Warehouses, small factories and service sites need a wheeled humanoid service robot that handles, sorts and tends machines at places laid out for people. It has two arms with hands that can hold boxes, handles and ordinary tools. It picks things up near the floor, puts them on high shelves, and shares narrow aisles with staff.

The floors are indoor, dry and smooth, with access ramps. People may come close at any time, so the robot must stop and hold its load even if its software or power fails. Nothing on the outside may snag, cables included.

The maker is a small specialist in service robots that sells through dealers. Dealers' technicians must be able to change a hand, an arm drive or the battery with hand tools. A small crew assembles each robot by hand, and the maker's boring head reaches no further than 100 mm diameter.

| Need | Target or limit |
|---|---|
| Volume | 200 a year |
| Payload | 7.5 kg on each hand, both at once |
| Height of grip | 150 to 1,800 mm above the floor |
| Lift with the body upright | at least 350 mm |
| Top speed | 2 m/s |
| Ramps | 1:12, including foot and head |
| Turning on the spot, arms at its sides | in an aisle of 900 mm |
| Height when driving | at most 2,000 mm, for doorways |
| Mass | at most 210 kg |
| Supply | 48 V battery, mean draw at most 180 W |
| Running time | 8 hours of mixed work |
| Battery change | by one person, at most 20 kg |
| Tool interface at the wrist | ISO 9409-1-31.5-4-M5 |
| Sinking of a loaded hand when power fails | at most 25 mm |

**Design reasoning**

**1. What 7.5 kg does to each joint**

I take the load at the finger end of the palm, 140 mm beyond the last wrist axis. With the arm level and straight, 7.5 kg gives:
- wrist pitch: 7.5 × 9.81 × 0.208 m = 15.3 N m
- elbow: 7.5 × 9.81 × 0.452 m = 33 N m
- shoulder: 7.5 × 9.81 × 0.746 m = 55 N m

With the body bowed level and both arms reaching on, the hip sees 15 × 9.81 × 1.198 m = 176 N m from the loads alone. The robot's own weight comes on top.

**2. A folding leg carries the body**

A telescopic column is the obvious lift. To grip at 150 mm with an upright body, the palm must reach some 400 mm ahead to pass the bumper. A straight arm then hangs only √(728² − 400²) = 608 mm below the shoulder, which must drop 614 mm from its 1,372 mm. The torso's underside would end 22 mm above the base's deck, which leaves next to no room for the closed column, and a column can't bow the body instead.

I choose one leg of two 277 mm links, with ankle, knee and hip. Straight, it puts the hip at 984 mm. The knee could fold to 150°, but there the thigh's covers touch the ankle's, so the controller stops it at 148°. With the ankle 80° back, the hip is then at 430 + 277·cos 80° + 277·cos 68° = 582 mm. That is 402 mm of upright lift, and the same hip lets the body bow.

**3. Turning inside the aisle**

Two driven wheels stand at mid-length, with three casters in front and two behind. The base turns about its own centre and sweeps a circle of about 788 mm, bumpers included. Driven wheels at the rear casters' place would put the front bumper 608 mm from the turning point, a circle of over 1,200 mm.

**4. Keeping the tyres down on a ramp**

At the foot of a 1:12 ramp the floor falls away under the drive wheels by 266 × 242 / 508 / 12 = 10.6 mm. Rigid wheels would hang free there. Each wheel therefore sits on a sprung arm with 13 mm of travel each way.

The spring gives about 195 N. Through its 285:180 lever, and with the wheel's own weight, the tyre presses with about 380 N. Climbing with both loads takes 201 × 9.81 × 0.083 = 164 N, or 11 N m a wheel, against 20 N m rated.

**5. Eighteen axes from five drives**

Leg, waist and arms need eighteen strong joints. Five sizes of one drive serve them all, so the shop repeats 3,600 similar units a year. Each has a frameless motor, a strain wave reducer, a brake, two encoders and its own driver board round a hollow shaft.

| Drive | Axes | Rated / peak, N m |
|---|---|---|
| Leg | ankle, knee | 370 / 800 |
| Hip | hip, waist | 280 / 480 |
| Shoulder | pitch, roll | 80 / 160 |
| Elbow | upper-arm twist, elbow | 40 / 80 |
| Wrist | forearm twist, pitch, swing | 15 / 30 |

The limbs stay slim, so the reducers are made to order. The price is margin: wrist pitch passes its rating on the load alone.

**6. Arms that do not fall**

The leg and waist have spring-applied disc brakes. The arm drives leave only 6 to 9 mm for a brake, so there three claws spring between the six spokes of a star wheel. The motor can turn 60° before it is caught, which is 0.5° at the shoulder and 0.6° elsewhere. The star slips at peak torque and so spares the reducer.

**7. Forks, and the twist at the waist**

Ankle, knee, hip, shoulder roll, elbow and wrist pitch are forked. One cheek bolts to the drive's output; the other rides on a ball bearing on the drive's rear cap and floats sideways. The leg's cheeks are 14 mm of 7075-T6.

The waist's 480 N m passes from sleeve to hip block through two 8 mm dowels 78 mm apart: 6.2 kN each, and 6,150 / (8 × 8) = 96 MPa on the sleeve's 8 mm floor. The screws only clamp.

**8. Hands that can come off**

The wrist ends in a foot with the ISO flange's bolt circle, threads and recess, but not yet its 40 mm round or its dowel hole's fit. An adapter is screwed to it; the hand slides onto the adapter's spigot and dowel, plugs in as it goes, and is held by one screw.

Six worm-geared motors drive eleven joints in each hand. A worm holds without current. A finger's 0.9 N m at 83 mm gives about 11 N at the tip, so heavy things lie on the palm or hang in hooked fingers.

**9. Power and stopping**

A 32 Ah pack slides in from the rear on two rails. One 48 V trunk and a signal cable run inside the leg and through the hollow shafts, with slack for the waist's ±170° in place of a slip ring.

The stop button, bumper strips and both lidars act on a safety controller. It opens two contactors and the line that holds off all twenty brakes, without the computers.

**10. The skin**

Painted PC-ABS covers have walls of 2 to 3.5 mm. Moulding forms their screw wells and bosses in one piece. Front and rear deck share one mould, as do the shank's two casings.

**Making**
- Base frame: S235 plate, laser cut, drilled, welded and powder coated. Its weight lies low.
- Leg and arm structure: milled 7075-T6, but for the thigh's cross tie and the waist's sleeve, which are sawn and turned from 6061-T6. The leg drives' 110 mm seats exceed the boring head, so an end mill finishes them, with 0.16 mm of play.
- Torso plates: milled 6061-T6. Trays and camera hanger: laser-cut 5052 sheet.
- Drive housings: turned, then drilled in a jig. Shafts: turned and ground.
- Bumpers, neck sleeve and elbow guards: moulded rubber.
- Bought: motors, reducers, brakes, hub wheels, casters, batteries, computers, sensors.

**Assembly and service**
1. Build and run in each drive on the bench.
2. Weld the frame; fit casters, wheels and power parts.
3. Build up the leg from ankle to waist, with its covers.
4. Close the base with decks, shells and wheel covers; slide in the battery and fit its door.
5. Add the torso frame, neck and head, then the front tray, the chest and the rear tray with the computers.
6. Fit each shoulder's drives and flank; build the arm complete on the bench and join it at the shoulder's fork.
7. Close the back, test the stop circuit and set the joints' zeros.

For a battery change, two screws free the door and two more the pack. With its cover, the base's shells and its guard off, a wheel comes out sideways.

**Check against the brief**
- Volume: not shown for 200 a year, and not costed; the crew's hours for 3,600 drives and 200 robots have to be worked out.
- Payload: missed for continuous work. With body weight included, ankle, knee, hip, upper-arm twist, elbow and wrist pitch pass their ratings in the worst poses, and shoulder and forearm twist come to about theirs. The ankle is estimated at 547 N m, under its 800 N m peak; the hip's total has still to be set against its 480 N m. Such poses are for short lifts, with the brakes holding. The reducers need a life test. At rest the brakes carry a joint up to its peak torque, but longer work in these poses needs larger drives at all these joints, with thicker and heavier limbs; the buyer must say whether short lifts will do instead.
- Grip height: met at the top, 2,089 mm with arms raised against 1,800 mm. The low end is to be tested: with the leg folded and a 60° bow the palm reaches 89 mm, but it passes close to the bumper.
- Lift: met, 402 mm against 350 mm, with the arms held ahead of the base.
- Speed: to be tested; 2 m/s needs 141 rpm at the wheels.
- Ramps: missed in stopping, as nothing safe limits the speed there yet; driving over them is to be tested. The wheels' travel is enough by calculation, but at a ramp's head the skirt clears the floor by only about 3 mm.
- Aisle: met, 788 mm in 900 mm.
- Height: met, 1,760 mm in the driving stance and 1,842 mm with a straight leg, under the 2,000 mm limit.
- Mass: 186 kg as drawn, within the limit. The ballast may take it to the full 210 kg; whether that leaves enough ballast must still be worked out, above all with larger drives.
- Mean draw: estimated at 172 W without the ballast, to be tested with it.
- Running time: to be tested. 0.9 × 51.2 V × 32 Ah / 180 W = 8.2 h. A pack of 30 Ah, about 1 kg lighter, would give 8.0 h at 172 W but only 7.7 h at 180 W, and the ballast will raise the draw.
- Battery: met, about 15.7 kg with its charging block, of the 20 kg allowed.
- Tool flange: missed in its outer round and dowel hole, though met in bolt circle, threads and recess. The hole is drawn 5.03 mm and must be 5 H7, at most 5.012 mm; the foot is 35 mm wide, not the standard's 40 mm round. The wrist yoke must end in that round; what length it adds has to be worked out.
- Service: a hand comes off with one screw; changing an arm drive with hand tools is to be tested.
- Sinking: to be tested. The claws' free travel alone gives about 13 mm with the arm level and straight; what the hand falls while the brakes close comes on top.
- Stopping on a failure: if power fails, springs close all twenty brakes. If software fails, the need is missed: the safety controller has no input that notices a hung computer, and must get a watchdog.
- Hands: their hold on boxes, handles and ordinary tools is to be tested, with 7.5 kg in the hooked fingers too.
- Snagging: missed at the thumb, whose drive's lead runs in the open beside the thumb's base; it needs a channel or a cover.

**Trade-offs I accept**
- Bowed fully with both loads at arm's length, the base rocks on its front casters unless the controller leans the leg back. As software may fail, steel ballast in the base's rear must keep it from going over instead: at most the 24 kg left to the limit, less what larger drives add, to be worked out and tilt-tested. Until then the need to hold the load when software fails is missed in that pose. The wheels' springs, at 2 × 380 N, can still lift the rear casters until their 13 mm of travel ends, so the tilt test must include that. It costs running time and stopping distance.
- A stop from 2 m/s takes about 1 m, or 2² / 2 / (2 × 200 / 225) = 1.1 m with 24 kg of ballast and no more grip. The lidars' fields must cover that, plus what the robot rolls before the brakes bite. Down a 1:12 ramp it would take 2² / 2 / (2 × 200 / 225 − 0.82) = 2.1 m, and 2.6 m with a tenth less grip. Fields that long leave no room for the roll: the lidars look out 239 mm up, so at a ramp's foot they meet the floor after 239 × 12 = 2,868 mm and would stop for it. The safety controller must hold the robot to 1 m/s on ramps, where it stops in 0.5 m. It has no input for speed or slope, and the robot must be slow before it reaches a ramp's head; how the safety controller learns of both has to be worked out.
- The controller keeps hanging hands off the rear shell at deep knee bends, and each shoulder off its flank beyond 150° back.
- With the head turned aside, the nod is limited to about 20°.

The model below has none of these changes yet. The ballast, the speed limit on ramps, the watchdog, the thumb lead's cover, the flange's round and dowel hole, and the buyer's answer on payload hold up its release.

design.py (build123d, millimetres) builds the pieces and their assembly, and ends with product, the parts list, where each made piece names the folder of its shop programs. Its other words: bodies: what moves as one, the first standing still; joins: how the copies of a body hold; joints: a tree, each at 0 in the pose drawn; stops: copies that meet at the end of a range; loops: pins that close a linkage; couples: gears, screws, belts and cables; rolls: how it runs on the floor; springs: their two ends; cables: drawn only; order: each copy with the way it comes from, and how far; show: about six seconds of the product at work; along: threaded on before the wire is fixed; yearly: how many are made in a year; spec: the ratings, loads, sizes and flows of such a product; drives: what moves each axis; tools: tool points with their payload. Part 1 of 5:

FILE: design.py
"""Wheeled two-armed humanoid service robot with 44 freedoms. It faces -y; its left is +x."""

import math
from bisect import bisect
from collections import defaultdict, namedtuple
from functools import cache
from itertools import accumulate

from build123d import *


# ---------------------------------------------------------------- axes and pose
HEIGHT = 1760
WHEEL_D, WHEEL_IN, WHEEL_OUT = 270, 234, 290  # 10.5 inch hub motors
AXLE_Z = WHEEL_D / 2
ANKLE_Z, LEG_LINK, LEG_LEAN = 430, 277, 31.5
HIP_Z = ANKLE_Z + 2 * LEG_LINK * math.cos(math.radians(LEG_LEAN))
WAIST_Z, TORSO_FOOT = 1121, 1090  # the waist's output face, and the lower edge of the torso's frame
PITCH_Z, PITCH_X = 1372, 140  # the shoulder's pitch axis and its output face
ROLL_X, ROLL_RISE = 220, 18
UPPER_ARM, ELBOW_AHEAD, FOREARM, WRIST_GAP = 294, 18, 244, 68
UPPER_SEAM, FORE_SEAM = 108, 135
TWIST_FACE = 150  # below the roll axis
NECK_Y, NOD_Z = 10, 1570  # so low that the chin passes the neck in a full nod
LEFT, RIGHT = 1, -1
# shoulder pitch, shoulder roll, upper-arm twist, elbow, forearm twist, wrist pitch, wrist swing
ARM_POSE = {LEFT: (-26, 10, 1, 30, -2, 2, 1), RIGHT: (2, 8, -10, 26, 3, 4, -2)}
FINGER_POSE, THUMB_POSE = 10, 10

# ---------------------------------------------------------------- joint modules
# d: reducer; pcd, m, count: mounting screws; gear: reducer's length; grip: its flange under their heads; flange: the housing's;
# body: housing; stack, air: stator's length and bore; bearing: name, bore, outside, width; tube: cable tube's bore and outside;
# out, out_pcd, out_m, out_count, pilot: output flange; brake: its length; cap_m: rear screws; rated, peak: N m
Module = namedtuple("Module", "name size ratio d pcd m count gear grip flange body stack air bearing tube shaft_bore out out_pcd out_m out_count pilot brake cap_m length rated peak")
LEG = Module("Leg", 40, 160, 132, 121, 5, 12, 46, 15, 5, 110, 31, 68, ("6805", 25, 37, 7), (16, 18), 20, 104, 84, 8, 8, 25, 12, 3, 121, 370, 800)  # ankle and knee
HIP = LEG._replace(name="Hip", size=32, d=116, pcd=105, count=8, body=94, air=56, out=88, out_pcd=66, out_count=6, rated=280, peak=480)  # hip and waist
SHOULDER = Module("Shoulder", 25, 120, 90, 81, 4, 6, 31, 8, 4, 72, 19, 42, ("6803", 17, 26, 5), (8, 10), 12, 66, 52, 5, 6, 18, 9, 3, 85, 80, 160)
ELBOW = Module("Elbow", 20, 100, 72, 65, 3, 6, 25, 7, 3, 58, 15, 33, ("6802", 15, 24, 5), (6.5, 8), 10, 52, 40, 4, 6, 14, 7, 2.5, 71, 40, 80)
WRIST = Module("Wrist", 14, 100, 60, 54, 2.5, 4, 21, 7, 3, 48, 13, 27, ("6801", 12, 21, 5), (5.5, 7), 9, 42, 28, 3, 4, 12, 6, 2, 64, 15, 30)
MODULES = (LEG, HIP, SHOULDER, ELBOW, WRIST)
# A fused 48 V branch. fuse: amperes; core: mm2; sleeve: a core's outside; slot: its way out of a cap; connector: thickness, width and length, mated; contacts: those beside the supply's
Branch = namedtuple("Branch", "name fuse core sleeve slot connector contacts")
TRUNK_BRANCH, ARM_BRANCH, WRIST_BRANCH = Branch("Trunk", 40, 4, 3.2, 20, (15, 28, 36), 24), Branch("Arm", 20, 1.5, 2.1, 12, (8, 20, 26), 8), Branch("Wrist", 7.5, 0.5, 1.3, 8, (6, 12, 14), 6)
BRANCH = {LEG: TRUNK_BRANCH, HIP: TRUNK_BRANCH, SHOULDER: ARM_BRANCH, ELBOW: ARM_BRANCH, WRIST: WRIST_BRANCH}
AMPERES = {LEG: (12, 28), HIP: (12, 28), SHOULDER: (6, 14), ELBOW: (4, 4), WRIST: (2, 5)}  # for the motor, and for the joints beyond it on its branch
BOARD_T, PLAY, LEAD_IN, PILOT_HIGH, CLOCK_PIN, RING_HIGH = 1.6, 0.04, 0.4, 2, 3, 3.4
BEARING_PLAY, JOURNAL_PRESS, HUB_PRESS = 0.02, 0.01, 0.02
WAVE_GAP, SKIRT_GAP, CUSHION_GAP, CUSHION_T = 0.8, 0.3, 1.2, 1.5  # behind the rear bearing; over the board, under the cap's skirt and lobes
WIDEST_BORED, MILLED_PLAY = 100, 0.12  # a wider seat is milled, and has more play


def fork_half(j):
    """Half the gap between the cheeks that carry a module."""
    return (j.length + 1) / 2


def bearing_seat(j):
    """The bore that a module's bearings slide in: sealed ones (2RS, C3), pressed on their inner rings only."""
    return round(j.bearing[2] + BEARING_PLAY, 2)


def ring_depth(j):
    """From a module's output face to the face that it is mounted by."""
    return j.gear + j.flange


# ---------------------------------------------------------------- screws: ISO 4762 and ISO 7380 heads, ISO 273 holes
PITCH = {2: 0.4, 2.5: 0.45, 3: 0.5, 4: 0.7, 5: 0.8, 6: 1, 8: 1.25, 10: 1.5, 12: 1.75}
CLEAR = {2: 2.4, 2.5: 2.9, 3: 3.4, 4: 4.5, 5: 5.5, 6: 6.6, 8: 9, 10: 11}
CAP_HEAD = {2: 3.8, 2.5: 4.5, 3: 5.5, 4: 7, 5: 8.5, 6: 10, 8: 13, 10: 16, 12: 18}
BUTTON_HEAD = {2.5: (4.7, 1.4), 3: (5.7, 1.65), 4: (7.6, 2.2), 5: (9.5, 2.75), 6: (10.5, 3.3), 8: (14, 4.4)}
KEY = {2: 1.5, 2.5: 2, 3: 2.5, 4: 3, 5: 4, 6: 5, 8: 6, 10: 8, 12: 10}
COUNTERBORE = {2: 4.4, 2.5: 5.2, 3: 6.5, 4: 8.2, 5: 10.2, 6: 11, 8: 15}
INSERT_LONG = {3: 4, 4: 6}

# ---------------------------------------------------------------- skin
WALL, BIG_WALL, BASE_WALL, SEAM = 2.5, 3, 3.5, 0.3
# base, from the floor up: z, half width, half length, fullness
DOME = [(8, 318, 370, 2.7), (50, 318, 370, 2.7), (90, 318, 370, 2.7), (150, 312, 365, 2.7), (224, 299, 353, 2.7), (254, 291, 345, 2.7), (335, 257, 319, 2.9), (380, 223, 291, 3)]
# the flare round each wheel cover: x, half length, half height
FLARE = [(230, 246, 204), (255, 222, 193), (280, 195, 181), (298, 177, 171), (310, 167, 165), (320, 161, 161)]
SKIRT_Z, RIM_Z, DECK_Z, CHEEK_Z, RIDGE_Z = 15, 335, 348, 373, 385
BUMPER_LOW, BUMPER_HIGH, BUMPER_END, BUMPER_T, BUMPER_HOLE, LIP = 55, 80, 205, 10, 9, 6
BUMPER_Z = (BUMPER_LOW + BUMPER_HIGH) / 2
BUMPER_WALL, CHAMBER_HALF, EDGE_Z, EDGE_HIGH, EDGE_LEAD_X = 3.5, 290, 61.2, 4, 215  # the hollow bumper's wall, and the contact strip behind it
SLOT_LOW, SLOT_HIGH, SLOT_HALF, SLOT_BACK, SLOT_POST = 224, 254, 212, 262, 122
MESH_D, MESH_PITCH, MESH_FIELDS = 4, 7.5, ((85, 3), (144, 7))  # vents in the slot's back wall: x of a field's first column, and its columns
HATCH_HALF, HATCH_TOP, WINDOW_Z, WINDOW = 71, 176, 153, (124, 29)
DOOR_HALF, DOOR_Z, DOOR_SCREWS = 186, (82, 186), [(x, 130) for x in (-110, 110)]
COVER_R, COVER_X, COVER_SCREW_R = 162, 317, 100
LEG_R, DRUM_R, SHANK_HALF, SHANK_DEEP, LEG_OUT, THIGH_RIM, THIGH_CROWN = 70, 77, 60, 61, 89, 83, 93
HIP_R, HIP_HALF, HIP_TOP = 66, 54, 76
# torso, from the floor up: z, half width, front, back, fullness
TORSO = [(981, 100, -62, 92, 5), (1020, 113, -83, 110, 4.6), (1074, 126, -107, 126, 4.2), (1130, 130, -115, 130, 4), (1203, 136, -119, 132, 3.8), (1270, 148, -120, 131, 3.6),
         (1320, 160, -118, 127, 3.7), (1379, 171, -107, 121, 3.6), (1416, 180, -91, 115, 3.1), (1441, 184, -67, 109, 2.6), (1457, 160, -43, 104, 2.4), (1474, 118, -18, 98, 2.2), (1492, 64, 2, 88, 2.1)]
TORSO_MID, TORSO_LOW = 15, 984
# the seam between a flank and the chest or back: x, z, radius
FLANK_SEAM = [(86, 960, 0), (92, 1074, 300), (103, 1220, 500), (116, 1340, 40), (152, 1371, 8), (152, 1425, 60), (149, 1500, 0)]
NECK_HOLE, COLLAR_WIDE, COLLAR_Y, COLLAR_Z, COLLAR_SLOPE = 79, 19, 13, 1436, 14
CHEST_SLOT_Z, CHEST_SLOT, MIC_Z, MIC_PITCH = 1020, (88, 17), 1404, 35
DISH_R, DISH_X = 70, 156
FLOOR_LEAN, SPEAKER, SPEAKER_AT, MIC_DUCT_Y, GASKET_T = 0.02, (26, 54, 22), (70, -13), -80, 2  # the torso's underside, what stands on it, and the microphones' ducts
# head: z, half width, front, back, fullness
HEAD = [(1512, 30, -90, 10, 2.2), (1530, 51, -107, 35, 2.2), (1560, 69, -115, 68, 2.2), (1600, 82, -120, 92, 2.2), (1645, 87, -122, 102, 2.2), (1664, 87, -121, 103, 2.2), (HEIGHT, 86, -119, 104, 2.2)]
HEAD_MID, CHIN, JAW_SLOPE = -28, (-100, 1524), 31
SLEEVE = [(1432, 78, -65, 91), (1446, 78, -65, 91), (1476, 77, -55, 91), (1502, 66, -46, 80), (1526, 57, -44, 70), (1552, 57, -45, 69), (1576, 61, -50, 71), (1598, 63, -53, 73), (1614, 63, -53, 73), (1628, 61, -51, 71)]
# arm shells, downward from their joint: distance, half width, front, back, fullness
SHOULDER_SKIN = [(-55, 56, -61, 61, 3.4), (8, 56, -61, 61, 3.4), (45, 53, -58, 58, 2.7), (80, 51, -55, 55, 2.4), (UPPER_SEAM - 0.5, 49, -49, 49, 2.1)]
UPPER_SKIN = [(UPPER_SEAM + 0.5, 49, -49, 49, 2.1), (180, 50, -49, 50, 2.1), (240, 53, -46, 47, 2.2), (274, 55, -44, 37, 2.4)]
ELBOW_SKIN = [(-42, 57, -42, 42, 3.4), (5, 57, -42, 44, 3.4), (35, 56, -34, 52, 3.2), (65, 54, -28, 60, 2.9), (100, 50, -27, 63, 2.5), (FORE_SEAM - 0.5, 47, -28, 64, 2.1)]
FORE_SKIN = [(FORE_SEAM + 0.5, 47, -46, 46, 2.1), (170, 46, -44, 44, 2.3), (205, 48, -39, 39, 2.8), (238, 49, -36, 36, 3), (FOREARM + 36, 49, -36, 36, 3)]
SHOULDER_R, SHOULDER_HALF, ELBOW_R, ELBOW_HALF, WRIST_R, WRIST_HALF = 48, 38, 41, 34, 33, 31
UPPER_HEM, GUARD_END, FORE_SLOT, CAP_RING = 52, 104, 192, 32
GUARD_DISH = (-15, -53, 80)  # y, z, radius
# back of the hand, downward from the swing axis: distance, half width, height
HAND_SKIN = [(66, 34, 17), (90, 39, 19), (125, 41, 18), (147, 41, 15)]
PALM_X, PALM_T, HAND_SEAM, FLUTE_TOP, FLUTE_PITCH = -10, 4, -114, -130, 19

# ---------------------------------------------------------------- frames
FLOOR_LOW, FLOOR_Z, FLOOR_END = 62, 77, 348
FRAME_X, FRAME_T, FRAME_Y, FRAME_TOP, TOP_Z = 185, 10, 200, 315, 327
GUARD_X, GUARD_T, GUARD_SCREWS = 295, 4, [(y, (FLOOR_LOW + FLOOR_Z) / 2) for y in (-146, 146)]
BRACKET_Y, BRACKET_T, SHELF_Z = 320, 4, 198
SHELL_SCREWS = [(x, (FLOOR_LOW + FLOOR_Z) / 2) for x in (-100, 100)]
SLOT_SCREWS = [(x, (SLOT_LOW + SLOT_HIGH) / 2) for x in (-70, 70)]
HATCH_SCREWS = [(x, 112) for x in (-45, 45)]
DECK_SCREWS = [(x, -152) for x in (-122, 122)]
DECK_RIBS, DECK_LEDGES = (-170, -100, -35, 35, 100, 170), (-135, -70, 0, 70, 135)
COVER_SCREWS = [(COVER_SCREW_R * math.sin(math.radians(a)), COVER_SCREW_R * math.cos(math.radians(a))) for a in (0, 120, 240)]
LEG_CHEEK_T, LEG_CHEEK_R, BEAM_DEEP = 14, 62, 50
ANKLE_COVER_SCREWS = [(y, -80) for y in (-40, 40)]
CASING_SCREWS = [(0, 88)]
THIGH_STUDS = [(y, z) for y in (-44, 44) for z in (100, 165)]
HIP_COVER_SCREWS, HIP_BLOCK_X = [(y, 58) for y in (-38, 38)], (-47, 53)
SIDE_X, SIDE_Y, TRAY_T, NECK_PLATE_Z = PITCH_X - ring_depth(SHOULDER), 70, 4, 1432
CHEST_SCREWS = [(s * x, z) for x, z in ((66, 1105), (55, 1320)) for s in (LEFT, RIGHT)]
FLANK_SCREWS = [(-40, 1330), (40, 1330), (-48, 1400), (48, 1400), (50, 1103)]
COLLAR_SCREWS = [(x, 84) for x in (-52, 52)]
STOP_BUTTON_Z, POWER_BUTTON_X, RELEASE_BUTTONS = 1385, 52, [(x, 1350) for x in (-72, 72)]
SKULL_SCREWS, HEAD_REAR_Y = [(x, 1678) for x in (-14, 14)], 62
VISOR_SCREWS, HEAD_FRONT_Y = [(x, 1661) for x in (-38, 38)], -78
SHOULDER_BOLTS, SHOULDER_RIB = [(x, -68) for x in (-44, 44)], 9.3
UPPER_BOLTS, UPPER_NECK = [(8, -185), (8, -218)], 11.8
ELBOW_BOLTS, ELBOW_RIB = [(ELBOW_AHEAD + 35.5, z) for z in (-67, -98)], 11.8
FORE_BOLTS, FORE_RIB = [(y, -152) for y in (-29, 29)], 9.3
HAND_SCREWS = [(0, -127), (19, -75)]
THUMB_NOTCH = (-15, -67, -97)  # y, top, bottom


# ================================================================ features and lofts
AXES = {"x": Vector(1, 0, 0), "y": Vector(0, 1, 0), "z": Vector(0, 0, 1)}
FAR = 900


def way(name):
    return AXES[name[1]] * (1 if name[0] == "+" else -1)


def seat(origin, z, x):
    return Location(Plane(origin, x_dir=way(x), z_dir=way(z)))


def on(face, level, points):
    """Places on a face that looks along +x, -y and so on. Points are (y, z), (x, z) or (x, y); each place's z leaves the face."""
    k = "xyz".index(face[1])
    return [seat((*p[:k], level, *p[k:2]), face, "+y" if k == 0 else "+x") for p in points]


def circle_of(pcd, count, z, face, start=None):
    """Places on a bolt circle; without a start angle they straddle the x axis."""
    angles = [math.radians((180 / count if start is None else start) + k * 360 / count) for k in range(count)]
    return on(face, z, [(pcd / 2 * math.cos(a), pcd / 2 * math.sin(a)) for a in angles])


def grid(us, vs):
    return [(u, v) for u in us for v in vs]


def both(size):
    return (-size, size)


def block(xs, ys, zs):
    return Solid.make_box(*(abs(b - a) for a, b in (xs, ys, zs)), Plane((min(xs), min(ys), min(zs))))


def peg(place, d, depth, start=0.0, draft=0.0):
    """A round that runs from start to depth below a place."""
    plane = Plane(place * Pos(0, 0, -start) * Rot(180, 0, 0))
    if draft:
        return Solid.make_cone(d / 2, d / 2 + (depth - start) * math.tan(math.radians(draft)), depth - start, plane)
    return Solid.make_cylinder(d / 2, depth - start, plane)


def drill(places, d, depth, start=0.0):
    add([peg(p, d, depth, start) for p in places], mode=Mode.SUBTRACT)


def counterbore(places, m, depth, sunk):
    drill(places, CLEAR[m], depth)
    drill(places, COUNTERBORE[m], sunk)


def lead_in(places, d, size=LEAD_IN):
    """Chamfers the mouths of bores."""
    add([Solid.make_cone(d / 2 + size, d / 2 - 0.5, size + 0.5, Plane(p * Rot(180, 0, 0))) for p in places], mode=Mode.SUBTRACT)


def outline(corners):
    """A flat face through corners (u, v) or (u, v, radius)."""
    points, stops, edges = [Vector(*c[:2]) for c in corners], [], []
    for k, (corner, p) in enumerate(zip(corners, points)):
        a, b = (points[k - 1] - p).normalized(), (points[(k + 1) % len(points)] - p).normalized()
        r, half = corner[2] if len(corner) > 2 else 0, math.acos(max(-1, min(1, a.dot(b)))) / 2
        stops.append((p + a * r / math.tan(half), p + (a + b).normalized() * (r / math.sin(half) - r), p + b * r / math.tan(half)) if r else (p, p, p))
    for before, (first, middle, last) in zip(stops[-1:] + stops, stops):
        if (first - before[2]).length > 1e-6:
            edges.append(Edge.make_line(before[2], first))
        if first is not last:
            edges.append(Edge.make_three_point_arc(first, middle, last))
    face = Face(Wire(edges))
    return face if face.normal_at().Z > 0 else -face


def mirrored(half):
    """The corners of a whole outline, from those on its +u side."""
    return [*half, *((-c[0], *c[1:]) for c in reversed(half) if c[0])]


def oblong(us, vs, r=0):
    return outline([(us[0], vs[0], r), (us[1], vs[0], r), (us[1], vs[1], r), (us[0], vs[1], r)])


def across(axis, level):
    """The sketch plane square to an axis."""
    return {"x": Plane.YZ.offset(level), "y": Plane.XZ.offset(-level), "z": Plane.XY.offset(level)}[axis]


def prism(face, axis, a, b):
    return Solid.extrude(across(axis, a) * face, AXES[axis] * (b - a))


def keyhole(r, half, length, blend=0, corner=0):
    """A circle with a bar that runs along +v from it."""
    with BuildSketch() as sketch:
        Circle(r)
        add(outline([(-half, 0), (half, 0), (half, length, corner), (-half, length, corner)]))
        if blend:
            fillet([v for v in sketch.vertices() if abs(abs(v.X) - half) < 1e-4 and abs(math.hypot(v.X, v.Y) - r) < 1e-4], blend)
    return sketch.face()


def turned(profile):
    """A piece revolved about z from its corners (diameter, z)."""
    with BuildPart() as piece:
        with BuildSketch(Plane.XZ):
            add(outline([(c[0] / 2, *c[1:]) for c in profile]))
        revolve(axis=Axis.Z)
    return piece.solid()


def ring(bore, d, a, b):
    return turned([(bore, a), (d, a), (d, b), (bore, b)])


def section(x, y0, y1, z0, z1, n, mid, slope, side):
    """The outline across X at x. n: 2 an ellipse, 6 nearly square. Both halves lean in from mid by slope, the draft."""
    y, half, edges = (y0 + y1) / 2, (y1 - y0) / 2, []
    for high in (z1 - mid, z0 - mid):
        lean = min(slope * abs(high), 0.6 * half)
        turns = [k * math.pi / 400 for k in range(401)]
        rise = [abs(math.sin(t)) ** (2 / n) if 0 < k < 400 else 0 for k, t in enumerate(turns)]
        fine = [(y + (half - lean * r) * math.copysign(abs(math.cos(t)) ** (2 / n), math.cos(t)), mid + high * r) for t, r in zip(turns, rise)]
        run = [0, *accumulate(math.dist(a, b) for a, b in zip(fine, fine[1:]))]
        spots = [(bisect(run, s := run[-1] * k / 12) - 1, s) for k in range(1, 12)]
        points = [fine[0], *([a + (b - a) * (s - run[i]) / (run[i + 1] - run[i]) for a, b in zip(fine[i], fine[i + 1])] for i, s in spots), fine[-1]]
        ways = [Vector(0, -lean, sign * high).normalized() * (run[-1] / 12) for sign in (1, -1)]
        edges.append(Edge.make_spline([Vector(x, *p) for p in points], ways, parameters=list(range(13)), scale=False))
    return Wire([edges[side < 0], Edge.make_line((x, y0, mid), (x, y1, mid))] if side else edges)


def rounded(row, depth, how):
    """Rows that close an end over depth, as a "dome" or as a "barrel" about Z."""
    x, y0, y1, z0, z1, n, mid = row
    y, rows = (y0 + y1) / 2, []
    for f in (0.12, 0.2, 0.3, 0.4, 0.5, 0.6, 0.7, 0.8, 0.87, 0.93, 0.97, 0.99, 1):
        fz, full = (f, n) if how == "dome" else ((1 - (1 - f * f) ** (n / 2)) ** (1 / n), n)
        rows.append((x + depth * (1 - math.sqrt(1 - f * f)), y + (y0 - y) * f, y + (y1 - y) * f, mid + (z0 - mid) * fz, mid + (z1 - mid) * fz, full, mid))
    return rows


def even(rows):
    """Rows at even steps, on curves that pass through the given ones and never overshoot them."""
    steps = [math.hypot(b[0] - a[0], max(abs(v - u) for u, v in zip(a[1:5], b[1:5]))) for a, b in zip(rows, rows[1:])]
    rates = [[(v - u) / h for u, v in zip(a, b)] for a, b, h in zip(rows, rows[1:], steps)]
    slopes = [rates[0], *([2 * p * q / (p + q) if p * q > 0 else 0 for p, q in zip(a, b)] for a, b in zip(rates, rates[1:])), rates[-1]]
    out, count = [], min(max(round(sum(steps) / 12), 10), 40)
    for i in range(count):
        s, k = i * sum(steps) / (count - 1), 0
        while k < len(steps) - 1 and s > steps[k]:
            s, k = s - steps[k], k + 1
        t, h = s / steps[k], steps[k]
        out.append([(1 + 2 * t) * (1 - t) ** 2 * a + t * (1 - t) ** 2 * h * p + t * t * (3 - 2 * t) * b + t * t * (t - 1) * h * q for a, b, p, q in zip(rows[k], rows[k + 1], slopes[k], slopes[k + 1])])
    return out


def laid(rows, wall, start, end):
    if wall:
        near = [(rows[max(k - 1, 0)], rows[min(k + 1, len(rows) - 1)]) for k in range(len(rows))]
        rows = [(r[0], *(r[i] + wall * math.hypot(1, (b[i] - a[i]) / (b[0] - a[0])) * (1 if i % 2 else -1) for i in range(1, 5)), *r[5:]) for r, (a, b) in zip(rows, near)]
    for sign, how in ((1, start), (-1, end)):
        first, rest = (rows[0], rows[1:]) if sign > 0 else (rows[-1], rows[-2::-1])
        first = (first[0] + sign * (wall if how else -bool(wall)), *first[1:])
        rows = ((rounded(first, sign * (how[0] - wall), how[1]) if how else [first]) + rest)[::sign]
    return even(rows)


def body(rows, at, wall=0.0, side=0, start=None, end=None, draft=1.5):
    """A smooth solid along X through rows (x, y0, y1, z0, z1, n, mid); with wall, the room inside it; with side, what lies above or below mid."""
    rows = [(*r[:6], r[6] - side * bool(wall)) for r in laid(rows, wall, start, end)]
    near = [(rows[max(k - 1, 0)], rows[min(k + 1, len(rows) - 1)]) for k in range(len(rows))]
    steep = [min(math.hypot(1, max(abs(b[1] - a[1]), abs(b[2] - a[2])) / (b[0] - a[0])), 4) for a, b in near]
    return Solid.make_loft([at * section(*r, math.tan(math.radians(draft)) * s, side) for r, s in zip(rows, steep)])


UPWARD = Plane((0, 0, 0), x_dir=(0, 0, 1), z_dir=(0, 1, 0))  # lofts that part into front and back
DOWN_Y = Plane((0, 0, 0), x_dir=(0, 0, -1), z_dir=(0, 1, 0))
DOWN_X = Plane((0, 0, 0), x_dir=(0, 0, -1), z_dir=(1, 0, 0))  # lofts that part into left and right
OUTWARD = Plane((0, 0, 0), x_dir=(1, 0, 0), z_dir=(0, 1, 0))


def front_back(rows, mid=0):
    return [(s, -half, half, front, back, n, mid) for s, half, front, back, n in rows]


def left_right(rows):
    return [(s, front, back, -half, half, n, 0) for s, half, front, back, n in rows]


def behind(pull, level):
    """All that lies behind a level, seen from the side that the mould's cavity leaves to."""
    spans = [both(2 * FAR)] * 3
    spans["xyz".index(pull[1])] = (level, -2 * FAR if pull[0] == "+" else 2 * FAR)
    return block(*spans)


# A moulded shell. outer: its body; room: the hollow; under: cuts that open toward the core; over: windows, recesses and wells; inside: bosses and pockets' walls.
Shell = namedtuple("Shell", "pull outer room under over inside", defaults=((), (), ()))


def less(solid, tools):
    for tool in tools:
        solid = solid - tool
    return solid


def moulded(shell):
    with BuildPart() as piece:
        add(shell.outer)
        for cut in (less(shell.room, shell.inside), *shell.under, *shell.over):
            add(cut, mode=Mode.SUBTRACT, clean=False)
    return piece.part


def sloped_ends(x, high, low):
    """What lies between a shell's two open ends, which lean 0.6 degrees on either side of its parting at x."""
    lean = 100 * math.tan(math.radians(0.6))
    return prism(outline([(x, high), (x - 100, high - lean), (x - 100, low + lean), (x, low), (x + 100, low + lean), (x + 100, high - lean)]), "y", -FAR, FAR)


def insert_bosses(places, m, length, draft=0.6, slim=0):
    """Bosses for heat-set inserts; each place is a boss's tip and looks away from the shell."""
    seat_deep = INSERT_LONG[m] + 0.5
    return [peg(p, 2 * m + 2 - slim, length, draft=draft) - peg(p, m + 1, seat_deep, -1) - peg(p, m + 1, length + 1, seat_deep, -0.6) for p in places]


WELL_FLOOR = 2.5


def well_bosses(places, m, length):
    return [peg(p, COUNTERBORE[m] + 4, length, draft=0.7) for p in places]


def wells(places, m, length):
    return [peg(p, COUNTERBORE[m], length, WELL_FLOOR, 0.7) + peg(p, CLEAR[m], WELL_FLOOR + 1, -0.5) for p in places]


def tapered(face, axis, a, b, draft):
    """A prism that narrows from a toward b by the draft."""
    with BuildPart() as piece:
        extrude(across(axis, a) * face, amount=abs(b - a), dir=AXES[axis] * (b - a), taper=draft)
    return piece.solid()


def funnel(axis, *levels):
    """A ruled solid through (level, face) pairs."""
    return Solid.make_loft([(across(axis, level) * face).outer_wire() for level, face in levels], ruled=True)


def stadium(size, z, grow=0.0):
    half, r = size[0] / 2 + grow, size[1] / 2 + grow
    return oblong(both(half), (z - r, z + r), r)


# ================================================================ covers of the base
DOME_ROWS = front_back([(z, half, -long, long, n) for z, half, long, n in DOME])


@cache
def dome(wall=0.0):
    return body(DOME_ROWS, UPWARD, wall, side=-1)


@cache
def flared_dome(wall=0.0):
    flare = body([(x, -AXLE_Z - high, -AXLE_Z + high, -long, long, 2, 0) for x, long, high in FLARE], OUTWARD, wall, side=-1)
    return dome(wall) + flare + mirror(flare, Plane.YZ)


def hatch_face(grow):
    half, top = HATCH_HALF + grow, HATCH_TOP + grow
    return outline([(-half, BUMPER_HIGH - grow, 2), (half, BUMPER_HIGH - grow, 2), (half, top, 18), (-half, top, 18)])


def lidar_bay(grow):
    """The slot that the lidar looks out of, with its two posts left standing."""
    mouth = oblong(both(SLOT_HALF + 14 + grow), (SLOT_LOW - 1.5 - grow, SLOT_HIGH + 1.5 + grow), 2 + grow)
    back = oblong(both(SLOT_HALF - 2 + grow), (SLOT_LOW + 0.5 - grow, SLOT_HIGH - 0.5 + grow), 2 + grow)
    posts = [outline([(x - 13 + grow, -SLOT_BACK + 9), (x - 10 + grow, -SLOT_BACK - 22 + grow, 3), (x + 10 - grow, -SLOT_BACK - 22 + grow, 3), (x + 13 - grow, -SLOT_BACK + 9)]) for x in both(SLOT_POST)]
    return less(funnel("y", (-400, mouth), (-SLOT_BACK + grow, back)), [prism(p, "z", SLOT_LOW - 20, SLOT_HIGH + 20) for p in posts])


LIDAR_Y, LIDAR_D = 294, 48


def door_face(grow):
    return oblong(both(DOOR_HALF + grow), (DOOR_Z[0] - grow, DOOR_Z[1] + grow), 5 + grow)


def dome_y(x, row, inset=0.0):
    """Where a row of the dome lies at x, in front."""
    _, half, long, n = row
    return (inset - long) * (1 - (abs(x) / (half - inset)) ** n) ** (1 / n)


def lip(gap, wall=0.0):
    """The ledge over the bumper, on both sides of a gap; with wall, the groove behind it."""
    _, half, long, n = DOME[1]
    profile = [(3.4, -5), (3.8, LIP - wall), (4.6, LIP - wall), (10, -5)] if wall else [(0, -1), (0.4, LIP), (5, LIP), (14, -1.5)]
    band = Solid.make_loft([UPWARD * section(BUMPER_HIGH + z, -half - t, half + t, -long - t, long + t, n, 0, 0.026, -1) for z, t in profile], ruled=True)
    end = half - 28 - wall  # where the bumper ends
    side = prism(outline([(gap + wall + 2, -400), (end - 3, -400), (end, -150), (gap + wall - 2, -150)]), "z", 0, RIM_Z)
    return [band & side, band & mirror(side, Plane.YZ)]


def ledges():
    """Tabs under the deck's rim"""
    tab = lambda x, grow: oblong((x - 1 - grow, x + 1 + grow), (RIM_Z - 16 - 10 * grow, RIM_Z - 3.6 + grow))
    return [funnel("y", (dome_y(x, DOME[-2]) + 14, tab(x, 0)), (dome_y(x, DOME[-2]) - 12, tab(x, 0.25))) for x in DECK_LEDGES]


def sprue_peg():
    """The stub of the shell's sprue, under the bumper"""
    return peg(seat((0, -DOME[1][2] - 3.5, BUMPER_Z), "-y", "+x"), 7, 5, draft=3)


def form_base_shell(rear=False):
    """The rear one has the battery's opening where the front one has the hatch"""
    side_view = outline([(5, SKIRT_Z - 1), (-112, SKIRT_Z + 1, 150), (-300, BUMPER_LOW - 4, 300), (-400, BUMPER_LOW - 2), (-400, RIM_Z - 4), (-118, RIM_Z, 25), (-64, CHEEK_Z - 1, 25), (5, CHEEK_Z)])
    wheel_openings = peg(seat((FAR, 0, AXLE_Z), "+x", "+y"), 2 * COVER_R - 5, FAR - COVER_X + 15)
    gap = (DOOR_HALF if rear else HATCH_HALF) + 4
    outer = less(flared_dome() & prism(side_view, "x", -FAR, FAR), [block((COVER_X - 0.5, FAR), both(FAR), both(FAR)), block((-FAR, 0.5 - COVER_X), both(FAR), both(FAR))]) + [*lip(gap), sprue_peg()]
    lidar_notch = tapered(oblong(both(LIDAR_D / 2 + 10), (SHELF_Z + 8, SLOT_HIGH - 1.5), 2), "y", -SLOT_BACK + 10, -LIDAR_Y - 30, 0.6)
    screws = on("+y", -FLOOR_END, SHELL_SCREWS)
    holes = [peg(p, CLEAR[4], BASE_WALL + 1, -1) for p in on("+y", -SLOT_BACK + BASE_WALL, SLOT_SCREWS)]
    columns = [x for first, count in MESH_FIELDS for k in range(count) for x in both(first + k * MESH_PITCH)]
    rows = [(SLOT_LOW + SLOT_HIGH) / 2 + k * MESH_PITCH for k in (-1, 0, 1)]
    holes.append(Compound([peg(p, MESH_D, BASE_WALL + 1, -1) for p in on("+y", -SLOT_BACK + BASE_WALL, grid(columns, rows))]))
    holes += [peg(p, 4, 15, -10) for p in on("-y", dome_y(EDGE_LEAD_X, DOME[1]), [(EDGE_LEAD_X if rear else -EDGE_LEAD_X, EDGE_Z)])]  # for the safety edge's lead
    opening = funnel("y", (-400, door_face(1.6)), (-305, door_face(0.5))) if rear else funnel("y", (-400, hatch_face(1.4)), (-352, hatch_face(0.5)))
    return Shell("-y", outer, flared_dome(BASE_WALL) + lip(gap, BASE_WALL), under=[behind("-y", -SEAM), lidar_notch, wheel_openings, mirror(wheel_openings, Plane.YZ)],
                 over=[lidar_bay(0), opening, *wells(screws, 4, 40), *holes], inside=[lidar_bay(BIG_WALL + 0.5), *well_bosses(screws, 4, 40), *ledges()])


def make_base_shell():
    return moulded(form_base_shell())


def make_rear_shell():
    return moulded(form_base_shell(rear=True))


def window():
    return funnel("y", (-400, stadium(WINDOW, WINDOW_Z, 1.4)), (-352, stadium(WINDOW, WINDOW_Z, 0.5)))


def form_battery_door():
    """Two screws hold it on the battery, whose charging block looks through it"""
    places = on("+y", -BRACKET_Y, DOOR_SCREWS)
    return Shell("-y", dome() & funnel("y", (-400, door_face(-0.9)), (-299, door_face(0.3))), dome(BASE_WALL), under=[behind("-y", -300)], over=[window(), *wells(places, 4, 55)], inside=well_bosses(places, 4, 55))


def make_battery_door():
    return moulded(form_battery_door())


def form_hatch():
    return Shell("-y", dome() & funnel("y", (-400, hatch_face(-0.8)), (1 - BRACKET_Y, hatch_face(0.5))), dome(BASE_WALL), under=[behind("-y", -BRACKET_Y)],
                 over=[window()], inside=insert_bosses(on("+y", -BRACKET_Y, HATCH_SCREWS), 4, 60))


def make_hatch():
    return moulded(form_hatch())


def band(rows):
    """A body round the base's foot, through rows (z, how far it stands out)."""
    _, half, long, n = DOME[1]
    return body(front_back([(z, half + t, -long - t, long + t, n) for z, t in rows]), UPWARD, side=-1)


def bumper_seat():
    return band([(BUMPER_LOW - 30, 0.1), (BUMPER_HIGH + 30, 0.1)])


def form_bumper():
    """Hollow, so that a light touch presses its face onto the safety edge."""
    _, half, long, n = DOME[1]
    outer = band([(BUMPER_LOW, BUMPER_T - 3), (BUMPER_LOW + 4, BUMPER_T), (BUMPER_HIGH - 4, BUMPER_T), (BUMPER_HIGH, BUMPER_T - 3)])
    ends = oblong((-FAR, -BUMPER_END), (BUMPER_LOW + 0.5, BUMPER_HIGH - 0.5), 8)
    deep = BUMPER_T - BUMPER_WALL
    rows = [(BUMPER_LOW + 3.2, -1), (BUMPER_LOW + 3.7, deep), (BUMPER_HIGH - 3.7, deep), (BUMPER_HIGH - 3.2, -1)]
    chamber = Solid.make_loft([UPWARD * section(z, -half - t, half + t, -long - t, long + t, n, 0, 0.026, -1) for z, t in rows], ruled=True)
    chamber &= prism(outline(mirrored([(CHAMBER_HALF - 4, -400), (CHAMBER_HALF, -BUMPER_END)])), "z", 0, RIM_Z)  # it runs out toward the ends, so that the core draws
    holes = [peg(p, BUMPER_HOLE, 40) for p in on("+y", -FLOOR_END, SHELL_SCREWS)]  # over the shell's screws, shut by plugs
    return Shell("-y", outer & prism(ends, "x", -FAR, FAR), bumper_seat() + chamber, under=[behind("-y", -BUMPER_END - 9) - prism(ends, "x", -FAR, FAR)], over=holes)


def make_safety_edge():
    """A self-adhesive contact strip that closes after 1 mm"""
    with BuildPart() as piece:
        add(band([(z, BUMPER_T - BUMPER_WALL - 0.2) for z in (EDGE_Z - EDGE_HIGH / 2, EDGE_Z + EDGE_HIGH / 2)]))
        add(behind("-y", -BUMPER_END - 32), mode=Mode.SUBTRACT)
        add(bumper_seat(), mode=Mode.SUBTRACT)
    return piece.part


def make_bumper():
    return moulded(form_bumper())


def make_bumper_plug():
    return turned([(0, 0), (BUMPER_HOLE + 0.2, 0), (BUMPER_HOLE + 0.2, -6), (BUMPER_HOLE - 1, -7.5), (0, -7.5)])


def deck_body(wall):
    """The low deck with its bevelled rim, and the ridge beside the ankle."""
    _, half, long, n = DOME[-2]
    plan = lambda z, inset: UPWARD * section(z, inset - half, half - inset, inset - long, long - inset, n, 0, 0.026, 0)
    low = Solid.make_loft([plan(RIM_Z - 4 - bool(wall), 3.5 + wall), plan(RIM_Z, 4.5 + 1.4 * wall), plan(DECK_Z - wall, 20 + 0.4 * wall)], ruled=True)
    hump = lambda x0, x1, y, r: oblong((x0 + wall, x1 - 1.3 * wall), both(y - 1.7 * wall), r)
    with BuildPart() as ridge:
        add(funnel("z", (RIM_Z - 3, hump(SHANK_HALF + 0.5, 245, 118, 22 - wall)), (RIDGE_Z - wall, hump(SHANK_HALF + 2, 212 + wall / 2, 52 + 1.3 * wall, 22 - wall))))
        fillet(ridge.faces().sort_by(Axis.Z)[-1].edges(), 12 - wall)
    return low + ridge.solid() + mirror(ridge.solid(), Plane.YZ)


def form_deck():
    """Front and rear deck come from one mould; they close round the ankle's cheeks."""
    cheeks = [tapered(oblong(sorted((s * (SHANK_HALF - 1), s * (LEG_OUT + 1))), (-LEG_R - 1, 20), 2), "z", RIM_Z - 10, RIDGE_Z + 10, -1) for s in (LEFT, RIGHT)]
    half = outline([(-SEAM, RIM_Z - 20), (-SEAM - 1, RIDGE_Z + 20), (-FAR, RIDGE_Z + 20), (-FAR, RIM_Z - 20)])
    tips = on("-z", TOP_Z, DECK_SCREWS)
    feet = [peg(p, 10, RIM_Z + 5 - TOP_Z, draft=0.6) for p in tips]
    holes = [peg(p, 5, DECK_Z - BIG_WALL - TOP_Z - 0.5, -1) for p in tips]
    # The ribs stand on the top plate and carry the overhang to the rim, which lies on the shell's tabs
    profile = prism(outline([(-124, DECK_Z), (-126, TOP_Z), (-165, TOP_Z), (-330, RIM_Z + 2), (-330, DECK_Z)]), "x", -FAR, FAR)
    ribs = [prism(outline([(x - 0.7, TOP_Z - 1), (x + 0.7, TOP_Z - 1), (x + 1, DECK_Z + 1), (x - 1, DECK_Z + 1)]), "y", -FAR, 0) & profile for x in DECK_RIBS]
    feet += [rib & block(both(FAR), (-250, 0), (0, RIM_Z)) for rib in ribs]
    return Shell("+z", less(deck_body(0) & prism(half, "x", -FAR, FAR), cheeks) + feet, deck_body(BIG_WALL), under=[behind("+z", RIM_Z - 3.5) - feet, *holes],
                 inside=[*(peg(p, 10, 40, draft=0.6) for p in tips), *ribs])


def make_deck():
    return moulded(form_deck())


def form_wheel_cover():
    """Its axis is z, its top +y."""
    rim, crown = 9, 16
    dish = lambda wall: turned([(0, -bool(wall)), (2 * (COVER_R - wall), -bool(wall)), (2 * (COVER_R - 0.3 - wall), rim - wall, 5 - wall), (COVER_R * 1.6, crown - wall, 120), (0, crown - wall)])
    chord = outline([(SKIRT_Z - AXLE_Z, -40), (SKIRT_Z - AXLE_Z + 1, 20), (FAR, 20), (FAR, -40)])
    foot = GUARD_X + GUARD_T - COVER_X
    places = on("-z", foot, COVER_SCREWS)
    grooves = [Rot(0, 0, a) * funnel("z", (crown - 2, oblong(both(5.5), (40, 125), 5.4)), (crown + 2, oblong(both(6.5), (39, 126), 6.4))) for a in (0, 120, 240)]
    hub = peg(seat((0, 0, crown - 2), "-z", "+x"), 34, 5, draft=8)
    bosses = well_bosses(places, 4, crown - 2.5 - foot)
    return Shell("+z", (dish(0) & prism(chord, "x", -FAR, FAR)) + bosses, dish(BASE_WALL), under=[less(behind("+z", SEAM), bosses)], over=[*grooves, hub, *wells(places, 4, 45)], inside=well_bosses(places, 4, 45))


def make_wheel_cover():
    return moulded(form_wheel_cover())


# ================================================================ covers of the leg
def pan(face, a, b, radius, draft=2):
    """A drafted body along x whose closed end is rounded."""
    with BuildPart() as piece:
        add(tapered(face, "x", a, b, draft))
        fillet(piece.faces().sort_by(Axis.X)[-1 if b > a else 0].edges(), radius)
    return piece.solid()


def form_ankle_cover():
    low, inner = TOP_Z + 1 - ANKLE_Z, fork_half(LEG)
    shape = lambda r: outline([(-r, low - 30), (r, low - 30), (r, r, r), (-r, r, r)])
    places = on("-x", inner + LEG_CHEEK_T, ANKLE_COVER_SCREWS)
    foot = outline([(0, low - 1), (FAR, low + 14), (FAR, FAR), (0, FAR)])
    return Shell("+x", pan(shape(LEG_R), inner, LEG_OUT, 5) & prism(foot, "y", -FAR, FAR), pan(shape(LEG_R - WALL), inner - 1, LEG_OUT - WALL, 2.5),
                 under=[behind("+x", inner + 1)], over=wells(places, 4, 20), inside=well_bosses(places, 4, 20))


def make_ankle_cover():
    return moulded(form_ankle_cover())


def dumbbell(r, half, blend):
    """Two circles a leg link apart, and the bar between them."""
    with BuildSketch() as sketch:
        with Locations((0, 0), (0, LEG_LINK)):
            Circle(r)
        add(oblong(both(half), (0, LEG_LINK)))
        fillet([v for v in sketch.vertices() if abs(abs(v.X) - half) < 1e-4], blend)
    return sketch.face()


def casing_body(wall):
    half = SHANK_HALF - wall
    with BuildPart() as piece:
        extrude(Plane.YZ * dumbbell(DRUM_R - wall, SHANK_DEEP - wall, 40 + wall), amount=half + 5, both=True)
        add(prism(outline(mirrored([(half + 1, 90), (half - 1, -90)])), "z", -FAR, FAR), mode=Mode.INTERSECT)
        fillet([e for f in piece.faces() if abs(f.normal_at().X) > 0.9 for e in f.edges()], 5 - wall)
    return piece.solid()


def form_shank_casing():
    """Front and rear half come from one mould."""
    places = on("+y", -BEAM_DEEP, CASING_SCREWS)
    openings = [peg(p, LEG.d + 3, 200) for p in on("+x", 100, [(0, 0), (0, LEG_LINK)])]
    recess = peg(places[0] * Pos(0, 0, BEAM_DEEP - SHANK_DEEP + 1), 26, 3, draft=20)
    ribs = [tapered(oblong(both(9), (z - 0.7, z + 0.7)), "y", -BEAM_DEEP, -DRUM_R, -1) for z in (70, LEG_LINK - 70)]  # the screw draws them onto the shank
    return Shell("-y", casing_body(0), casing_body(WALL), under=[behind("-y", -SEAM), *openings], over=[recess, *wells(places, 4, 20)], inside=[*ribs, *well_bosses(places, 4, 20)])


def make_shank_casing():
    return moulded(form_shank_casing())


def make_screw_cap():
    """Covers the casing's screw; its stem is pushed into the well."""
    stem = COUNTERBORE[4] + 0.4
    return turned([(0, 2), (25.6, 2, 1), (25.6, 0), (stem, 0), (stem, -3), (stem - 1, -4), (0, -4)])


def thigh_face(r):
    return oblong(both(r), (-r, LEG_LINK + r), r)


def capsule(wall):
    """The crowned body of a thigh cover."""
    inner, r = fork_half(LEG) - bool(wall), LEG_R - wall
    profile = outline([(inner, 0), (inner, r), (THIGH_RIM - 0.7 * wall, r - 0.8, 6 - wall), (THIGH_CROWN - wall, LEG_R / 2, 150 - wall), (THIGH_CROWN - wall, 0)])
    end, side = Solid.revolve(profile, 180, Axis.X), Solid.extrude(profile, (0, 0, LEG_LINK))
    return Pos(0, 0, LEG_LINK) * end + side + mirror(side, Plane.XZ) + Rot(180, 0, 0) * end


def form_thigh_cover():
    inner = fork_half(LEG)
    return Shell("+x", capsule(0), capsule(WALL), under=[behind("+x", inner + 1)], inside=insert_bosses(on("-x", inner + LEG_CHEEK_T, THIGH_STUDS), 4, 20))


def make_thigh_cover():
    return moulded(form_thigh_cover())

def form_hip_cover():
    shape = lambda wall: keyhole(HIP_R + 0.5 - wall, HIP_HALF + 0.5 - wall, HIP_TOP + 30, 20 + wall)
    places = on("+x", HIP_BLOCK_X[0], HIP_COVER_SCREWS)
    top = outline([(-FAR, HIP_TOP - 8), (FAR, HIP_TOP + 8), (FAR, -FAR), (-FAR, -FAR)])
    opening = funnel("x", (-HIP_HALF - 5, keyhole(HIP.body / 2 + 1.5, 9.5, HIP_TOP - 6, 3, 4)), (-HIP_HALF + 4, keyhole(HIP.body / 2 + 1, 9, HIP_TOP - 6.5, 3, 4)))
    return Shell("-x", pan(shape(0), HIP_HALF + 1, -HIP_HALF, 4, 0.6) & prism(top, "y", -FAR, FAR), pan(shape(WALL), HIP_HALF + 2, WALL - HIP_HALF, 1.5, 0.6),
                 under=[behind("-x", HIP_HALF)], over=[opening, *wells(places, 3, 15)], inside=well_bosses(places, 3, 15))


def make_hip_cover():
    return moulded(form_hip_cover())


# ================================================================ covers of the torso and head
SLEEVE_D, SLEEVE_FLANGE = 101, 20
WAIST_HOLE = SLEEVE_D + 5


@cache
def torso(wall=0.0, side=0):
    low = TORSO_LOW + wall
    drafted = outline([(TORSO_MID, low), (TORSO_MID + 200, low + 200 * FLOOR_LEAN), (TORSO_MID + 200, HEIGHT), (TORSO_MID - 200, HEIGHT), (TORSO_MID - 200, low + 200 * FLOOR_LEAN)])
    return body(front_back(TORSO, TORSO_MID), UPWARD, wall, side, start=(6, "dome")) & prism(drafted, "x", -FAR, FAR)


def between_flanks(grow):
    return prism(outline(mirrored([(x + grow, z, r) for x, z, r in FLANK_SEAM])), "y", -FAR, FAR)


def upright(d, y, a, b, draft=0.0):
    return peg(seat((0, y, a), "-z", "+x"), d, b - a, draft=draft)


def below_collar(lift=0.0):
    """What lies under the sloping plane that ends the collar at the nape."""
    return Pos(0, COLLAR_Y, COLLAR_Z + lift) * Rot(COLLAR_SLOPE, 0, 0) * behind("+z", 0)


def panel(side):
    """What the flanks leave of the torso's front or back."""
    return torso(0, side) & between_flanks(-SEAM)


def neck_and_waist():
    return upright(2 * (NECK_HOLE + COLLAR_WIDE + SEAM), COLLAR_Y, 1380, 1600) - below_collar(-SEAM), upright(WAIST_HOLE, 0, 940, 1000)


MICROPHONES = [((k - 1.5) * MIC_PITCH, MIC_Z) for k in range(4)]


def form_chest():
    """Each microphone listens through a duct of its own, and each speaker sounds through three slots in the underside"""
    slot = funnel("y", (-130, stadium(CHEST_SLOT, CHEST_SLOT_Z, 2.5)), (-70, stadium(CHEST_SLOT, CHEST_SLOT_Z)))
    microphones = [peg(p, 2.6, 50, -0.5, 0.6) for p in on("+y", MIC_DUCT_Y, MICROPHONES)]
    ducts = [peg(p, 7.5, 40, draft=0.6) for p in on("+y", MIC_DUCT_Y, MICROPHONES)]
    gap = lambda x: outline([(x - 1.5, SPEAKER_AT[1] - 23, 1.4), (x + 1.5, SPEAKER_AT[1] - 23, 1.4), (x + 2.1, TORSO_MID + 1), (x - 2.1, TORSO_MID + 1)])
    grille = [prism(gap(x + 7 * k), "z", TORSO_LOW - 5, TORSO_LOW + 7) for x in both(SPEAKER_AT[0]) for k in (-1, 0, 1)]
    crease = funnel("y", (-130, oblong(both(2.6), (1046, 1414), 1.2)), (-60, oblong(both(1.2), (1047, 1413), 1.1))) - Pos(0, 1.1, 0) * torso(0, -1)
    mouth = prism(outline(mirrored([(WAIST_HOLE / 2 + 0.1, -3), (WAIST_HOLE / 2 + 0.4, TORSO_MID + 1)])), "z", 941, 999)
    return Shell("-y", panel(-1), torso(BIG_WALL, -1), under=[behind("-y", TORSO_MID - SEAM), *neck_and_waist(), mouth, *grille], over=[slot, crease, *microphones],
                 inside=[*insert_bosses(on("+y", -SIDE_Y - TRAY_T, CHEST_SCREWS), 4, 60), *ducts])


def make_chest():
    return moulded(form_chest())


STOP_SEAT_Y, BUTTONS, BUTTON_SEATS = 108, [*((x, STOP_BUTTON_Z) for x in (0, POWER_BUTTON_X, -POWER_BUTTON_X)), *RELEASE_BUTTONS], (46, 30, 30, 30, 30)


def form_back():
    """With the buttons' seats, a duct from each inlet over its fan, and outlets above and below them"""
    places = on("-y", SIDE_Y + TRAY_T, CHEST_SCREWS)
    vent = lambda long, z: funnel("y", (140, stadium((long, 5), z, 0.5)), (110, stadium((long, 5), z)))
    vents = [*(vent(FAN - 4, z + 11 * k) for _, z in fan_places() for k in range(-2, 3)), *(vent(70, z + 10 * k) for z in (1092, 1322) for k in range(4))]
    square = lambda z, grow: oblong(both(FAN / 2 + grow), (z - FAN / 2 - grow, z + FAN / 2 + grow), 3 + grow)
    tip = SIDE_Y + TRAY_T + FAN_T - 5
    ducts = [funnel("y", (tip, square(z, 2.1)), (140, square(z, 2.7))) - funnel("y", (tip - 1, square(z, 0.9)), (141, square(z, 0.3))) for _, z in fan_places()]
    seats = list(zip(on("-y", STOP_SEAT_Y, BUTTONS), BUTTON_SEATS))
    return Shell("+y", panel(1), torso(BIG_WALL, 1), under=[behind("+y", TORSO_MID + SEAM), *neck_and_waist()],
                 over=[*vents, *(peg(p, d, 30, BIG_WALL, 5) + peg(p, 22.3, 5, -0.5) for p, d in seats), *wells(places, 4, 65)], inside=[*(peg(p, d + 6, 30, draft=5) for p, d in seats), *well_bosses(places, 4, 65), *ducts])


def make_back():
    return moulded(form_back())


def form_left_flank():
    axis = seat((DISH_X, 0, PITCH_Z), "-x", "+y")
    dish = peg(axis, 2 * (DISH_R + BIG_WALL), 40, -BIG_WALL, 3)
    places = on("-x", SIDE_X, FLANK_SCREWS)
    bosses = well_bosses(places, 4, DISH_X - SIDE_X - 1)
    middle = prism(outline([*((x + SEAM, z, r) for x, z, r in FLANK_SEAM), (-FAR, 1500), (-FAR, 960)]), "y", -FAR, FAR)
    return Shell("+x", torso(), torso(BIG_WALL), under=[less(middle, bosses)], over=[peg(axis, 2 * DISH_R, 40, draft=3) + peg(axis, SHOULDER.d + 2, 1, -BIG_WALL - 0.5), *wells(places, 4, 60)], inside=[dish, *bosses])


def make_left_flank():
    return moulded(form_left_flank())


def make_right_flank():
    return mirror(make_left_flank(), Plane.YZ)


def form_collar():
    band = upright(2 * (NECK_HOLE + COLLAR_WIDE) + 1, COLLAR_Y, 1380, 1520, -0.6) - upright(2 * NECK_HOLE - 1, COLLAR_Y, 1370, 1530, 0.6)
    bosses = insert_bosses(on("-z", NECK_PLATE_Z, COLLAR_SCREWS), 4, 70, 1.2)
    return Shell("+z", torso() & band, torso(BIG_WALL), under=[less(below_collar(), bosses)], inside=bosses)


def make_collar():
    return moulded(form_collar())


def sleeve_body(wall):
    return body(front_back([(*row, 2) for row in SLEEVE], NECK_Y), UPWARD, wall, draft=0)


def make_neck_sleeve():
    with BuildPart() as piece:
        add(sleeve_body(0))
        add(sleeve_body(WALL), mode=Mode.SUBTRACT)
    return piece.part


@cache
def head(wall=0.0, side=0):
    return body(front_back(HEAD, HEAD_MID), UPWARD, wall, side, end=(90, "dome"))


JAW = Pos(0, *CHIN) * Rot(JAW_SLOPE, 0, 0)  # the plane that the head is cut off by
JAW_WIDE, THROAT_R = 18, 70  # the plate under the chin, and the round that is cut from it
EAR = (-22, 1654)


def form_visor():
    return Shell("-y", head(0, -1), head(WALL, -1), under=[behind("-y", HEAD_MID - SEAM), JAW * behind("+z", 0)], inside=insert_bosses(on("+y", HEAD_FRONT_Y, VISOR_SCREWS), 3, 60))


def make_visor():
    return moulded(form_visor())


def form_skull():
    places = on("-y", HEAD_REAR_Y, SKULL_SCREWS)
    ears = [prism(outline([(HEAD_MID - 5, EAR[1] - 7), (EAR[0] + 3, EAR[1] - 5, 3), (EAR[0] + 3, EAR[1] + 5, 3), (HEAD_MID - 5, EAR[1] + 7)]), "x", -FAR, FAR)]
    return Shell("+y", head(0, 1) - JAW * behind("+z", 0), head(WALL, 1), under=[behind("+y", HEAD_MID + SEAM), *ears], over=wells(places, 3, 50), inside=well_bosses(places, 3, 50))


def make_skull():
    return moulded(form_skull())


def make_jaw_plate():
    """Closes the chin, as far as a full nod leaves room before the neck."""
    rim = (JAW.inverse() * head(0, -1)) & Face.make_rect(FAR, FAR)
    with BuildPart() as piece:
        with BuildSketch():
            add(rim)
            with Locations((0, JAW_WIDE + THROAT_R)):
                Circle(THROAT_R, mode=Mode.SUBTRACT)
            add(oblong(both(FAR), (2.5 * JAW_WIDE, FAR)), mode=Mode.SUBTRACT)
        extrude(amount=-2, dir=(0, 0, 1))
    return piece.part


# ================================================================ covers of the arms and hands
def clam(pull, outer, room, under, level, bolts, visible):
    sign = 1 if pull[0] == "+" else -1
    places = on(("-" if sign > 0 else "+") + pull[1], sign * level, bolts)
    under = [behind(pull, sign * SEAM), *under]
    if visible:
        return Shell(pull, outer, room, under, inside=insert_bosses(places, 3, 55))
    return Shell(pull, outer, room, under, over=wells(places, 3, 55), inside=well_bosses(places, 3, 55))


def form_shoulder_shell(side):
    """Of the left arm; side -1 is the front."""
    skin = lambda wall: body(front_back(SHOULDER_SKIN), DOWN_Y, wall, side, start=(55, "barrel"))
    cut = lambda grow: outline([(0, 0), (70 + grow, 72 - grow), (0, 120), (-120, 120), (-120, -52 - grow), (-30, -52 - grow)])
    notch = funnel("y", (-side * 2, cut(3)), (side * (SHOULDER_HALF + 1.5), cut(0)))
    inboard = lambda back: outline([(-120, back - 55), (-35 - back, back - 55), (-35 - back, 8), (-14 - back, 70), (-120, 70)])
    lobe = [funnel("y", (-2, inboard(0)), (70, inboard(3)))] if side > 0 else []  # lets the rear half pass the flank
    return clam("+y" if side > 0 else "-y", skin(0), skin(WALL), [notch, *lobe], SHOULDER_RIB, SHOULDER_BOLTS, side < 0)


def make_left_shoulder_front():
    return moulded(form_shoulder_shell(-1))


def make_left_shoulder_rear():
    return moulded(form_shoulder_shell(1))


def make_right_shoulder_front():
    return mirror(make_left_shoulder_front(), Plane.YZ)


def make_right_shoulder_rear():
    return mirror(make_left_shoulder_rear(), Plane.YZ)


def form_upper_arm_shell(side):
    skin = lambda wall: body(left_right(UPPER_SKIN), DOWN_X, wall, side)
    hem = lambda rise: Pos(-ELBOW_AHEAD, -UPPER_ARM + rise) * outline([(-60, 0), (-60, UPPER_HEM), (5, UPPER_HEM, 60), (72, 12), (72, 0)])
    elbow = funnel("x", (-side * 2, hem(-0.6)), (side * 68, hem(0.6)))
    return clam("+x" if side > 0 else "-x", skin(0) - elbow, skin(WALL), [], UPPER_NECK, UPPER_BOLTS, side > 0)


def make_upper_arm_shell():
    return moulded(form_upper_arm_shell(1))


def make_upper_arm_lid():
    return moulded(form_upper_arm_shell(-1))


def guard_window(grow):
    half = ELBOW_HALF + 1 + grow
    return prism(outline(mirrored([(half, 10), (half, -16, 10), (half + 13, -35, 14), (half - 2, 2 - GUARD_END - grow, 14), (0, -GUARD_END - grow)])), "y", -80, 14)


def form_elbow_shell(side):
    skin = lambda wall: body(left_right(ELBOW_SKIN), DOWN_X, wall, side, start=(42, "barrel"))
    cut = lambda grow: outline([(-80, 80), (-80, -20), (10, -20), (80, -12 - grow), (80, 80)])
    slot = funnel("x", (-side * 2, cut(3)), (side * (ELBOW_HALF + 1), cut(0)))
    return clam("+x" if side > 0 else "-x", skin(0), skin(WALL), [slot + guard_window(0)], ELBOW_RIB, ELBOW_BOLTS, side > 0)


def make_elbow_shell():
    return moulded(form_elbow_shell(1))


def make_elbow_lid():
    return moulded(form_elbow_shell(-1))


def form_elbow_guard():
    """Dished, to take the upper arm when the elbow is folded."""
    skin = lambda wall: body(left_right(ELBOW_SKIN), DOWN_X, wall, start=(42, "barrel"))
    rim = guard_window(-0.5) - peg(seat((60, 0, 0), "+x", "+y"), 2 * ELBOW_R + 4, 120) - block(both(FAR), both(FAR), (-33, FAR))
    y, z, r = GUARD_DISH
    dish = lambda wall: Pos(0, y - r, z) * Rot(0, 0, -90) * Solid.make_sphere(r + wall)
    ribs = [prism(stadium((44, 1.5), z - 5 * k), "y", -60, 0) & dish(0.7) for k in range(6)]
    pad = tapered(oblong(both(8), (-98, -88)), "y", 0, -40, -1) - upright(WRIST.d, ELBOW_AHEAD, -120, -60)
    return Shell("-y", skin(0) & rim, skin(WALL), under=[behind("-y", 12)], over=[dish(0), *ribs], inside=[dish(WALL) & rim, pad])


def make_elbow_guard():
    return moulded(form_elbow_guard())


def form_forearm_shell(side):
    skin = lambda wall: body(left_right(FORE_SKIN), DOWN_X, wall, side, end=(36, "barrel"))
    slot = prism(outline(mirrored([(WRIST_HALF + 1, -FOREARM - 60), (WRIST_HALF + 1, -FORE_SLOT - 2, 10), (0, -FORE_SLOT)])), "y", -80, 80)
    return clam("+x" if side > 0 else "-x", skin(0) & sloped_ends(0, -FORE_SKIN[0][0] - 0.05, -FAR), skin(WALL), [slot], FORE_RIB, FORE_BOLTS, side > 0)


def make_forearm_shell():
    return moulded(form_forearm_shell(1))


def make_forearm_lid():
    return moulded(form_forearm_shell(-1))


WRIST_CHEEK_T, HAND_FLANGE = 6, 42
